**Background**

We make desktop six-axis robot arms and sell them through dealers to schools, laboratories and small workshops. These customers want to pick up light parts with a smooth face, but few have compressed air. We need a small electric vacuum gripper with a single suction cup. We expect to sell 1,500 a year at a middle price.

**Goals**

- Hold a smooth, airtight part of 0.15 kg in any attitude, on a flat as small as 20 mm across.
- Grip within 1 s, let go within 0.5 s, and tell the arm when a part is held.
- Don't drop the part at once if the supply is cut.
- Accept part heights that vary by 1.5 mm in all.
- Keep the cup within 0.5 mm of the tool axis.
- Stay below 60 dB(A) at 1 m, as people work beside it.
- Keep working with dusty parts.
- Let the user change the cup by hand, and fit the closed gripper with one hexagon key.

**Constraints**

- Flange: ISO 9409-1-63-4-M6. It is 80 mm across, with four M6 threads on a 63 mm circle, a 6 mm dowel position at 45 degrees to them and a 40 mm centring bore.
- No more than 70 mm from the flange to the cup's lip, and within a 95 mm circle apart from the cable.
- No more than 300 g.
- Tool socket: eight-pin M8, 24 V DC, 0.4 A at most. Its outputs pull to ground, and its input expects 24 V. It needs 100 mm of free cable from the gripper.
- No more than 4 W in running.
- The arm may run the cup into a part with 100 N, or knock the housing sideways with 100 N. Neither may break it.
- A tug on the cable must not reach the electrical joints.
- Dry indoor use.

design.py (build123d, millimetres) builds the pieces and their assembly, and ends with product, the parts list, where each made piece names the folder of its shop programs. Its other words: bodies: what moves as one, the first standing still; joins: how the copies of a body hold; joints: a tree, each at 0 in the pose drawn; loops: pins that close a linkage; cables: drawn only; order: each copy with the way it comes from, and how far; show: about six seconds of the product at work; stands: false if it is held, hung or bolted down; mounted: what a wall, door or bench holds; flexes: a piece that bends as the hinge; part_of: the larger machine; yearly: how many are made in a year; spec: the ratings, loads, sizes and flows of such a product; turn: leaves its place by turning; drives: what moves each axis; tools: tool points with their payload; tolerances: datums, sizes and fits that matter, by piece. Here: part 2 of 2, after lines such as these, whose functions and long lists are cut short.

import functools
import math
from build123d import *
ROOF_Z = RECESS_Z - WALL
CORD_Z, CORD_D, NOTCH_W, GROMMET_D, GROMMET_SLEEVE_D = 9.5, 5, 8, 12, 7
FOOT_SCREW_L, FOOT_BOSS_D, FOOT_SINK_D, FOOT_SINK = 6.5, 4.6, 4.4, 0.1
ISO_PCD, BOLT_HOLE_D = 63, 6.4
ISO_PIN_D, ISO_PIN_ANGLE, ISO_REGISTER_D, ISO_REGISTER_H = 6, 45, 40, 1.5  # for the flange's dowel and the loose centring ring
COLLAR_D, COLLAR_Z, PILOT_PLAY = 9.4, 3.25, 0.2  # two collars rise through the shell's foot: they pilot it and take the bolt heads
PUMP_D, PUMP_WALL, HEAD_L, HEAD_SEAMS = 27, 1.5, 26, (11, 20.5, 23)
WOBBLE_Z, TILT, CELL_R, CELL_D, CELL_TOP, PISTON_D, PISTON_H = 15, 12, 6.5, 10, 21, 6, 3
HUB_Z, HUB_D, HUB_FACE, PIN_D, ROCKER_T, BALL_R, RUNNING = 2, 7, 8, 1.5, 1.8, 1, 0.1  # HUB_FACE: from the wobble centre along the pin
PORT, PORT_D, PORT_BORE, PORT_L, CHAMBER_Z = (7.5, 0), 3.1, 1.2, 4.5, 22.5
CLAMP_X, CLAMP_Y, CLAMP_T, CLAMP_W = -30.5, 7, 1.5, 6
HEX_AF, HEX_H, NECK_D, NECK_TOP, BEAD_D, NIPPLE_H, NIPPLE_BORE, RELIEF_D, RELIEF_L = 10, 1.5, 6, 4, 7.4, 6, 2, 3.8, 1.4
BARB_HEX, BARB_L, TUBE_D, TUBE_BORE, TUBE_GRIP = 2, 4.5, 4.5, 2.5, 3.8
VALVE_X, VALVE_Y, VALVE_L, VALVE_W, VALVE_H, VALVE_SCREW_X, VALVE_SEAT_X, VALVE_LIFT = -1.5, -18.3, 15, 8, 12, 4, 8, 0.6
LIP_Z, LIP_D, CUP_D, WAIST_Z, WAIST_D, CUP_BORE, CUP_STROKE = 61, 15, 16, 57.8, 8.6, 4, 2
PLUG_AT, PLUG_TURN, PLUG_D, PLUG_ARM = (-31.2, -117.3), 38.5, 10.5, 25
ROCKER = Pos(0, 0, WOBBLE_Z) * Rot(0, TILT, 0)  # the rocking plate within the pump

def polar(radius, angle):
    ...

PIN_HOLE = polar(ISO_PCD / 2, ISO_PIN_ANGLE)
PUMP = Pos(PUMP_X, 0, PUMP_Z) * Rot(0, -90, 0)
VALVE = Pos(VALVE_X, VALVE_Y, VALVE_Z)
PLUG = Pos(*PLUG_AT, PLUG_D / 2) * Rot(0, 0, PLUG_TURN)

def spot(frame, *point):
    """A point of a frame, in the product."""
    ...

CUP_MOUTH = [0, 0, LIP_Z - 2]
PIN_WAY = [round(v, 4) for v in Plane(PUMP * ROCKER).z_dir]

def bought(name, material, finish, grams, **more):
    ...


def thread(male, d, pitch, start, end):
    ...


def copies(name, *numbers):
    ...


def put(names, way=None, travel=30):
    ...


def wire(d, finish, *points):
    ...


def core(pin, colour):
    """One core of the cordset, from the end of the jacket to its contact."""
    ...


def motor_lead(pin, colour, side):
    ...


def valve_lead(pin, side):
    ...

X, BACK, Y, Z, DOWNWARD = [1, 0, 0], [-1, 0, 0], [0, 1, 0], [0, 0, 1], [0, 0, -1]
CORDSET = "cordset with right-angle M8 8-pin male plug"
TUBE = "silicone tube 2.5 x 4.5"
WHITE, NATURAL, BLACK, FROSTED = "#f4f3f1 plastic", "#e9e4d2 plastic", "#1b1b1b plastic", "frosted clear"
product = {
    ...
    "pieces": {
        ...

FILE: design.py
        "Valve tube": bought(TUBE, "silicone", "#dfe3e6 rubber", 0.4, tube=TUBE_D),
        "Sensor tube": bought(TUBE, "silicone", "#dfe3e6 rubber", 0.4, tube=TUBE_D),
        "Pressure sensor": bought("pressure sensor 0 to -100 kPa, 5 V, analogue output, side port", "PPS-GF40", BLACK, 0.6),
        "Cable socket": bought("JST SH socket SM05B-SRSS-TB, 1 A", "PA6", NATURAL, 0.1),
        "Cable connector": bought("JST SH plug SHR-05V-S, 1 A", "PA6", WHITE, 0.1),
        "Lead socket": bought("JST SH socket SM02B-SRSS-TB, 1 A", "PA6", NATURAL, 0.1),
        "Lead connector": bought("JST SH plug SHR-02V-S, 1 A", "PA6", WHITE, 0.1),
        "Grommet": bought("strain-relief grommet, moulded on the 5 mm cable", "rubber", "black rubber", 1),
        "Plug": bought(CORDSET, "TPU", BLACK, 15),  # with its cable
        "Plug nut": bought(CORDSET, "brass", "nickel", 2),
        "Shell screw, nylon patch": {"bought": "ISO7380 M3x8", "material": "stainless steel 304", "finish": "stainless steel"},
        "Carrier screw, nylon patch": {"bought": "ISO7380 M2.5x6"},
        "Small screw, nylon patch": {"bought": "ISO7045 M2x4"},
        "Strap screw": {"bought": "TAPPING 2.2x9.5"},
        "Tapping screw": {"bought": "TAPPING 2.2x6.5"},
        "Foot screw": bought(f"countersunk thread-forming screw for plastics 2.2 x {FOOT_SCREW_L}", "steel", "zinc steel", 0.2,
                             threads=[thread(True, 2.2, -1, [0, 0, -1], [0, 0, -FOOT_SCREW_L])]),
        "Gallery plug": {"bought": "ISO4026 M3x3"},
        "O-ring": {"bought": "ORING 6x1"},
    },
    "bodies": {"frame": [], "rotor": ["Motor rotor-1"], "rocker": ["Rocking plate-1"], "plunger": ["Valve plunger-1"], "lip": ["Cup lip-1"]},
    "joins": [
        ["Pump sleeve-1", "Motor-1", "press"], ["Pump boot-1", "Pump head-1", "press"], ["Filter-1", "Nipple-1", "press"],
        *[[fitting, "Cup holder-1", "glue"] for fitting in (*copies("Barb", 1, 2, 3), "Gallery plug-1")],  # screwed in with anaerobic sealant
        ["Suction cup-1", "Nipple-1", "snap"],
        # The tubes are stretched over their ports by hand, and the lead plugs are held by friction
        ["Pump tube-1", "Barb-1", "press"], ["Pump tube-1", "Pump head-1", "press"], ["Valve tube-1", "Barb-2", "press"], ["Valve tube-1", "Vent valve-1", "press"],
        ["Sensor tube-1", "Barb-3", "press"], ["Sensor tube-1", "Pressure sensor-1", "press"],
        *[[part, "Board-1", "solder"] for part in ("Pressure sensor-1", "Cable socket-1", "Lead socket-1", "Lead socket-2")],
        ["Cable connector-1", "Cable socket-1", "press"], ["Lead connector-1", "Lead socket-1", "press"], ["Lead connector-2", "Lead socket-2", "press"],
    ],
    "joints": [
        {"name": "pump", "type": "hinge", "on": "frame", "moves": "rotor", "at": spot(PUMP, 0, 0, 0), "axis": BACK},
        {"name": "wobble", "type": "ball", "on": "frame", "moves": "rocker", "at": spot(PUMP, 0, 0, WOBBLE_Z), "axis": PIN_WAY,
         "range": {"tilt": [-TILT - 1, TILT + 1], "lean": [-1, 2 * TILT + 1], "turn": [-3, 3]}},
        {"name": "vent", "type": "slide", "on": "frame", "moves": "plunger", "at": spot(VALVE, VALVE_SEAT_X, 0, 0), "axis": BACK, "range": [0, VALVE_LIFT]},
        {"name": "cup", "type": "slide", "on": "frame", "moves": "lip", "at": [0, 0, WAIST_Z], "axis": DOWNWARD, "range": [0, CUP_STROKE], "flexes": "Suction cup-1"},
    ],
    "loops": [{"between": ["rocker", "rotor"], "at": spot(PUMP * ROCKER, 0, 0, 2 - HUB_FACE), "axis": PIN_WAY}],
    "drives": [
        {"joint": "pump", "by": ["Motor-1", "Motor rotor-1"], "rated": 0.003, "peak": 0.01, "speed": 30000},
        {"joint": "vent", "by": ["Vent valve-1", "Valve plunger-1"], "rated": 0.5, "peak": 0.8, "speed": 30},
    ],
    "tools": [{"on": "Cup lip-1", "at": [0, 0, LIP_Z], "payload_kg": 0.15}],  # estimated: a quarter of the 6.2 N that a 14 mm seal holds at -40 kPa
    # Rails: 24 V from the arm's tool socket, 0.4 A at most, through fuse F1 and diode D1; 5 V, 10 mA, from U1 for sensor and comparator.
    # Cordset to J1: 1 supply, 2 ground, 3 release and 4 grip (the arm's outputs pull them low), 5 part held (24 V through Q4, on at -35 kPa and off at -30).
    # The cordset's other three cores are cut back and sleeved.
    # Motor: 24 V, 0.1 A running, 0.33 A stalled; Q1, socket J2, red and black leads. Over 0.2 A for 0.2 s latches Q1 off until grip is let go.
    # Vent valve: 24 V, 42 mA; Q2, socket J3, blue leads.
    # Pressure sensor U2: on the board, read by comparator U3. The arm's stop button cuts the 24 V.
    "cables": [
        wire(CORD_D, "black rubber", ((CLAMP_X + CLAMP_W / 2, 0, CORD_Z), BACK), ((-53, 0, CORD_Z), BACK), ((-69, -6.5, 8.5), (-1, -1, 0)), ((-81.5, -38, 7.5), (0.05, -1, 0)),
             ((-68.5, -74, 6.5), (0.6, -1, 0)), (spot(PLUG, 0, PLUG_ARM, 0), (*polar(1, PLUG_TURN - 90), 0))),
        *[core(pin, colour) for pin, colour in enumerate(("red", "black", "yellow", "green", "white"), 1)],
        motor_lead(1, "red", 1), motor_lead(2, "black", -1), valve_lead(1, -1), valve_lead(2, 1),
    ],
    "order": [
        {"group": "pump", "steps": [put(["Motor-1", "Motor rotor-1", "Pump head-1", "Rocking plate-1"]), put("Pump sleeve-1", X), put("Pump boot-1", BACK)]},
        {"group": "strap", "steps": [put("Strap-1"), put(["Vent valve-1", "Valve plunger-1"], [0, -1, 0]), put(copies("Small screw, nylon patch", 1, 2), Z)]},
        {"group": "board", "steps": [put("Board-1"), put(["Pressure sensor-1", "Cable socket-1", "Lead socket-1", "Lead socket-2"], Y, 10)]},
        {"group": "holder", "steps": [put("Cup holder-1"), put("Barb-1", BACK), put(copies("Barb", 2, 3), X), put("Gallery plug-1", Y),
                                      put("O-ring-1", Z), put("Nipple-1", Z), put("Filter-1", Z)]},
        put("Base-1"), put("Carrier-1", Z), put(copies("Carrier screw, nylon patch", 1, 2, 3, 4), Z),
        put("Grommet-1", Z), put("Cord clamp-1", Z), put(copies("Tapping screw", 3, 4), Z),
        put(["Plug-1", "Plug nut-1"], Z),  # plug, cable and grommet come as one, and go in with the grommet
        put("@pump", Z, 40), put("@strap", Z, 40), put(copies("Strap screw", 1, 2, 3), Z),
        put("@board", Z, 45), put(copies("Tapping screw", 1, 2), Y), put(["Cable connector-1", "Lead connector-2"], BACK), put("Lead connector-1", Z),
        put("@holder", Z), put(["Valve tube-1", "Sensor tube-1"], X), put("Pump tube-1", BACK),
        put("Shell-1", Z, 60), put(copies("Shell screw, nylon patch", 1, 2), Z), put(copies("Foot screw", 1, 2, 3, 4), DOWNWARD),
        put(["Suction cup-1", "Cup lip-1"], Z),
    ],
    "show": [
        {"move": {"cup": 1}, "seconds": 0.8},  # the lip meets the part
        {"move": {"pump": 1080, "cup": CUP_STROKE}, "seconds": 2, "steady": True},  # the vacuum draws it in
        {"move": {"pump": 1800}, "seconds": 1.4, "steady": True},  # it is held
        {"move": {"vent": VALVE_LIFT}, "seconds": 0.4},
        {"move": {"cup": 0}, "seconds": 1},  # air comes in and the part is let go
        {"move": {"vent": 0}, "seconds": 0.4},
    ],
    "tolerances": {"Base": {"general": "ISO 2768-mK", "datums": [[0, ISO_REGISTER_D / 2 + 3, 0], [ISO_REGISTER_D / 2, 0, ISO_REGISTER_H / 2], [*PIN_HOLE, COLLAR_Z / 2]],
                            "features": [{"at": [*PIN_HOLE, COLLAR_Z / 2], "size": "H7", "position": 0.1},
                                         {"at": [ISO_REGISTER_D / 2, 0, ISO_REGISTER_H / 2], "size": "H8"}]}},
    "spec": {
        "grams": 250, "volts": 24, "watts": 4, "mates": [["Base-1", f"PCD {ISO_PCD}"]],
        "loads": [{"on": "Nipple-1", "newtons": 100, "way": DOWNWARD, "at": [0, 0, ROOF_Z + NIPPLE_H]},  # the arm runs the cup into a part
                  {"on": "Shell-1", "newtons": 100, "way": Y, "at": [0, -25.3, 42]}],  # or knocks the shell from the side
        "flows": [  # suction and vent lie 0.4 bar under the air outside; the pump's valves, between suction and exhaust, are left out
            {"of": "air", "bar": 0.4, "in": CUP_MOUTH, "out": spot(PUMP, *PORT, CHAMBER_Z + 1), "bore": 1},  # suction, into the pump
            {"of": "air", "bar": 0.4, "in": spot(VALVE, VALVE_SEAT_X + 0.2, 0, -3.2), "out": CUP_MOUTH, "open": {"vent": VALVE_LIFT}, "shut": {"vent": 0}, "bore": 0.6},
            {"of": "air", "bar": 0.1, "in": spot(PUMP, 0, 0, CHAMBER_Z + 1), "out": spot(PUMP, 0, 0, HEAD_L + PORT_L - 0.5), "bore": 1},  # exhaust
        ],
    },
}
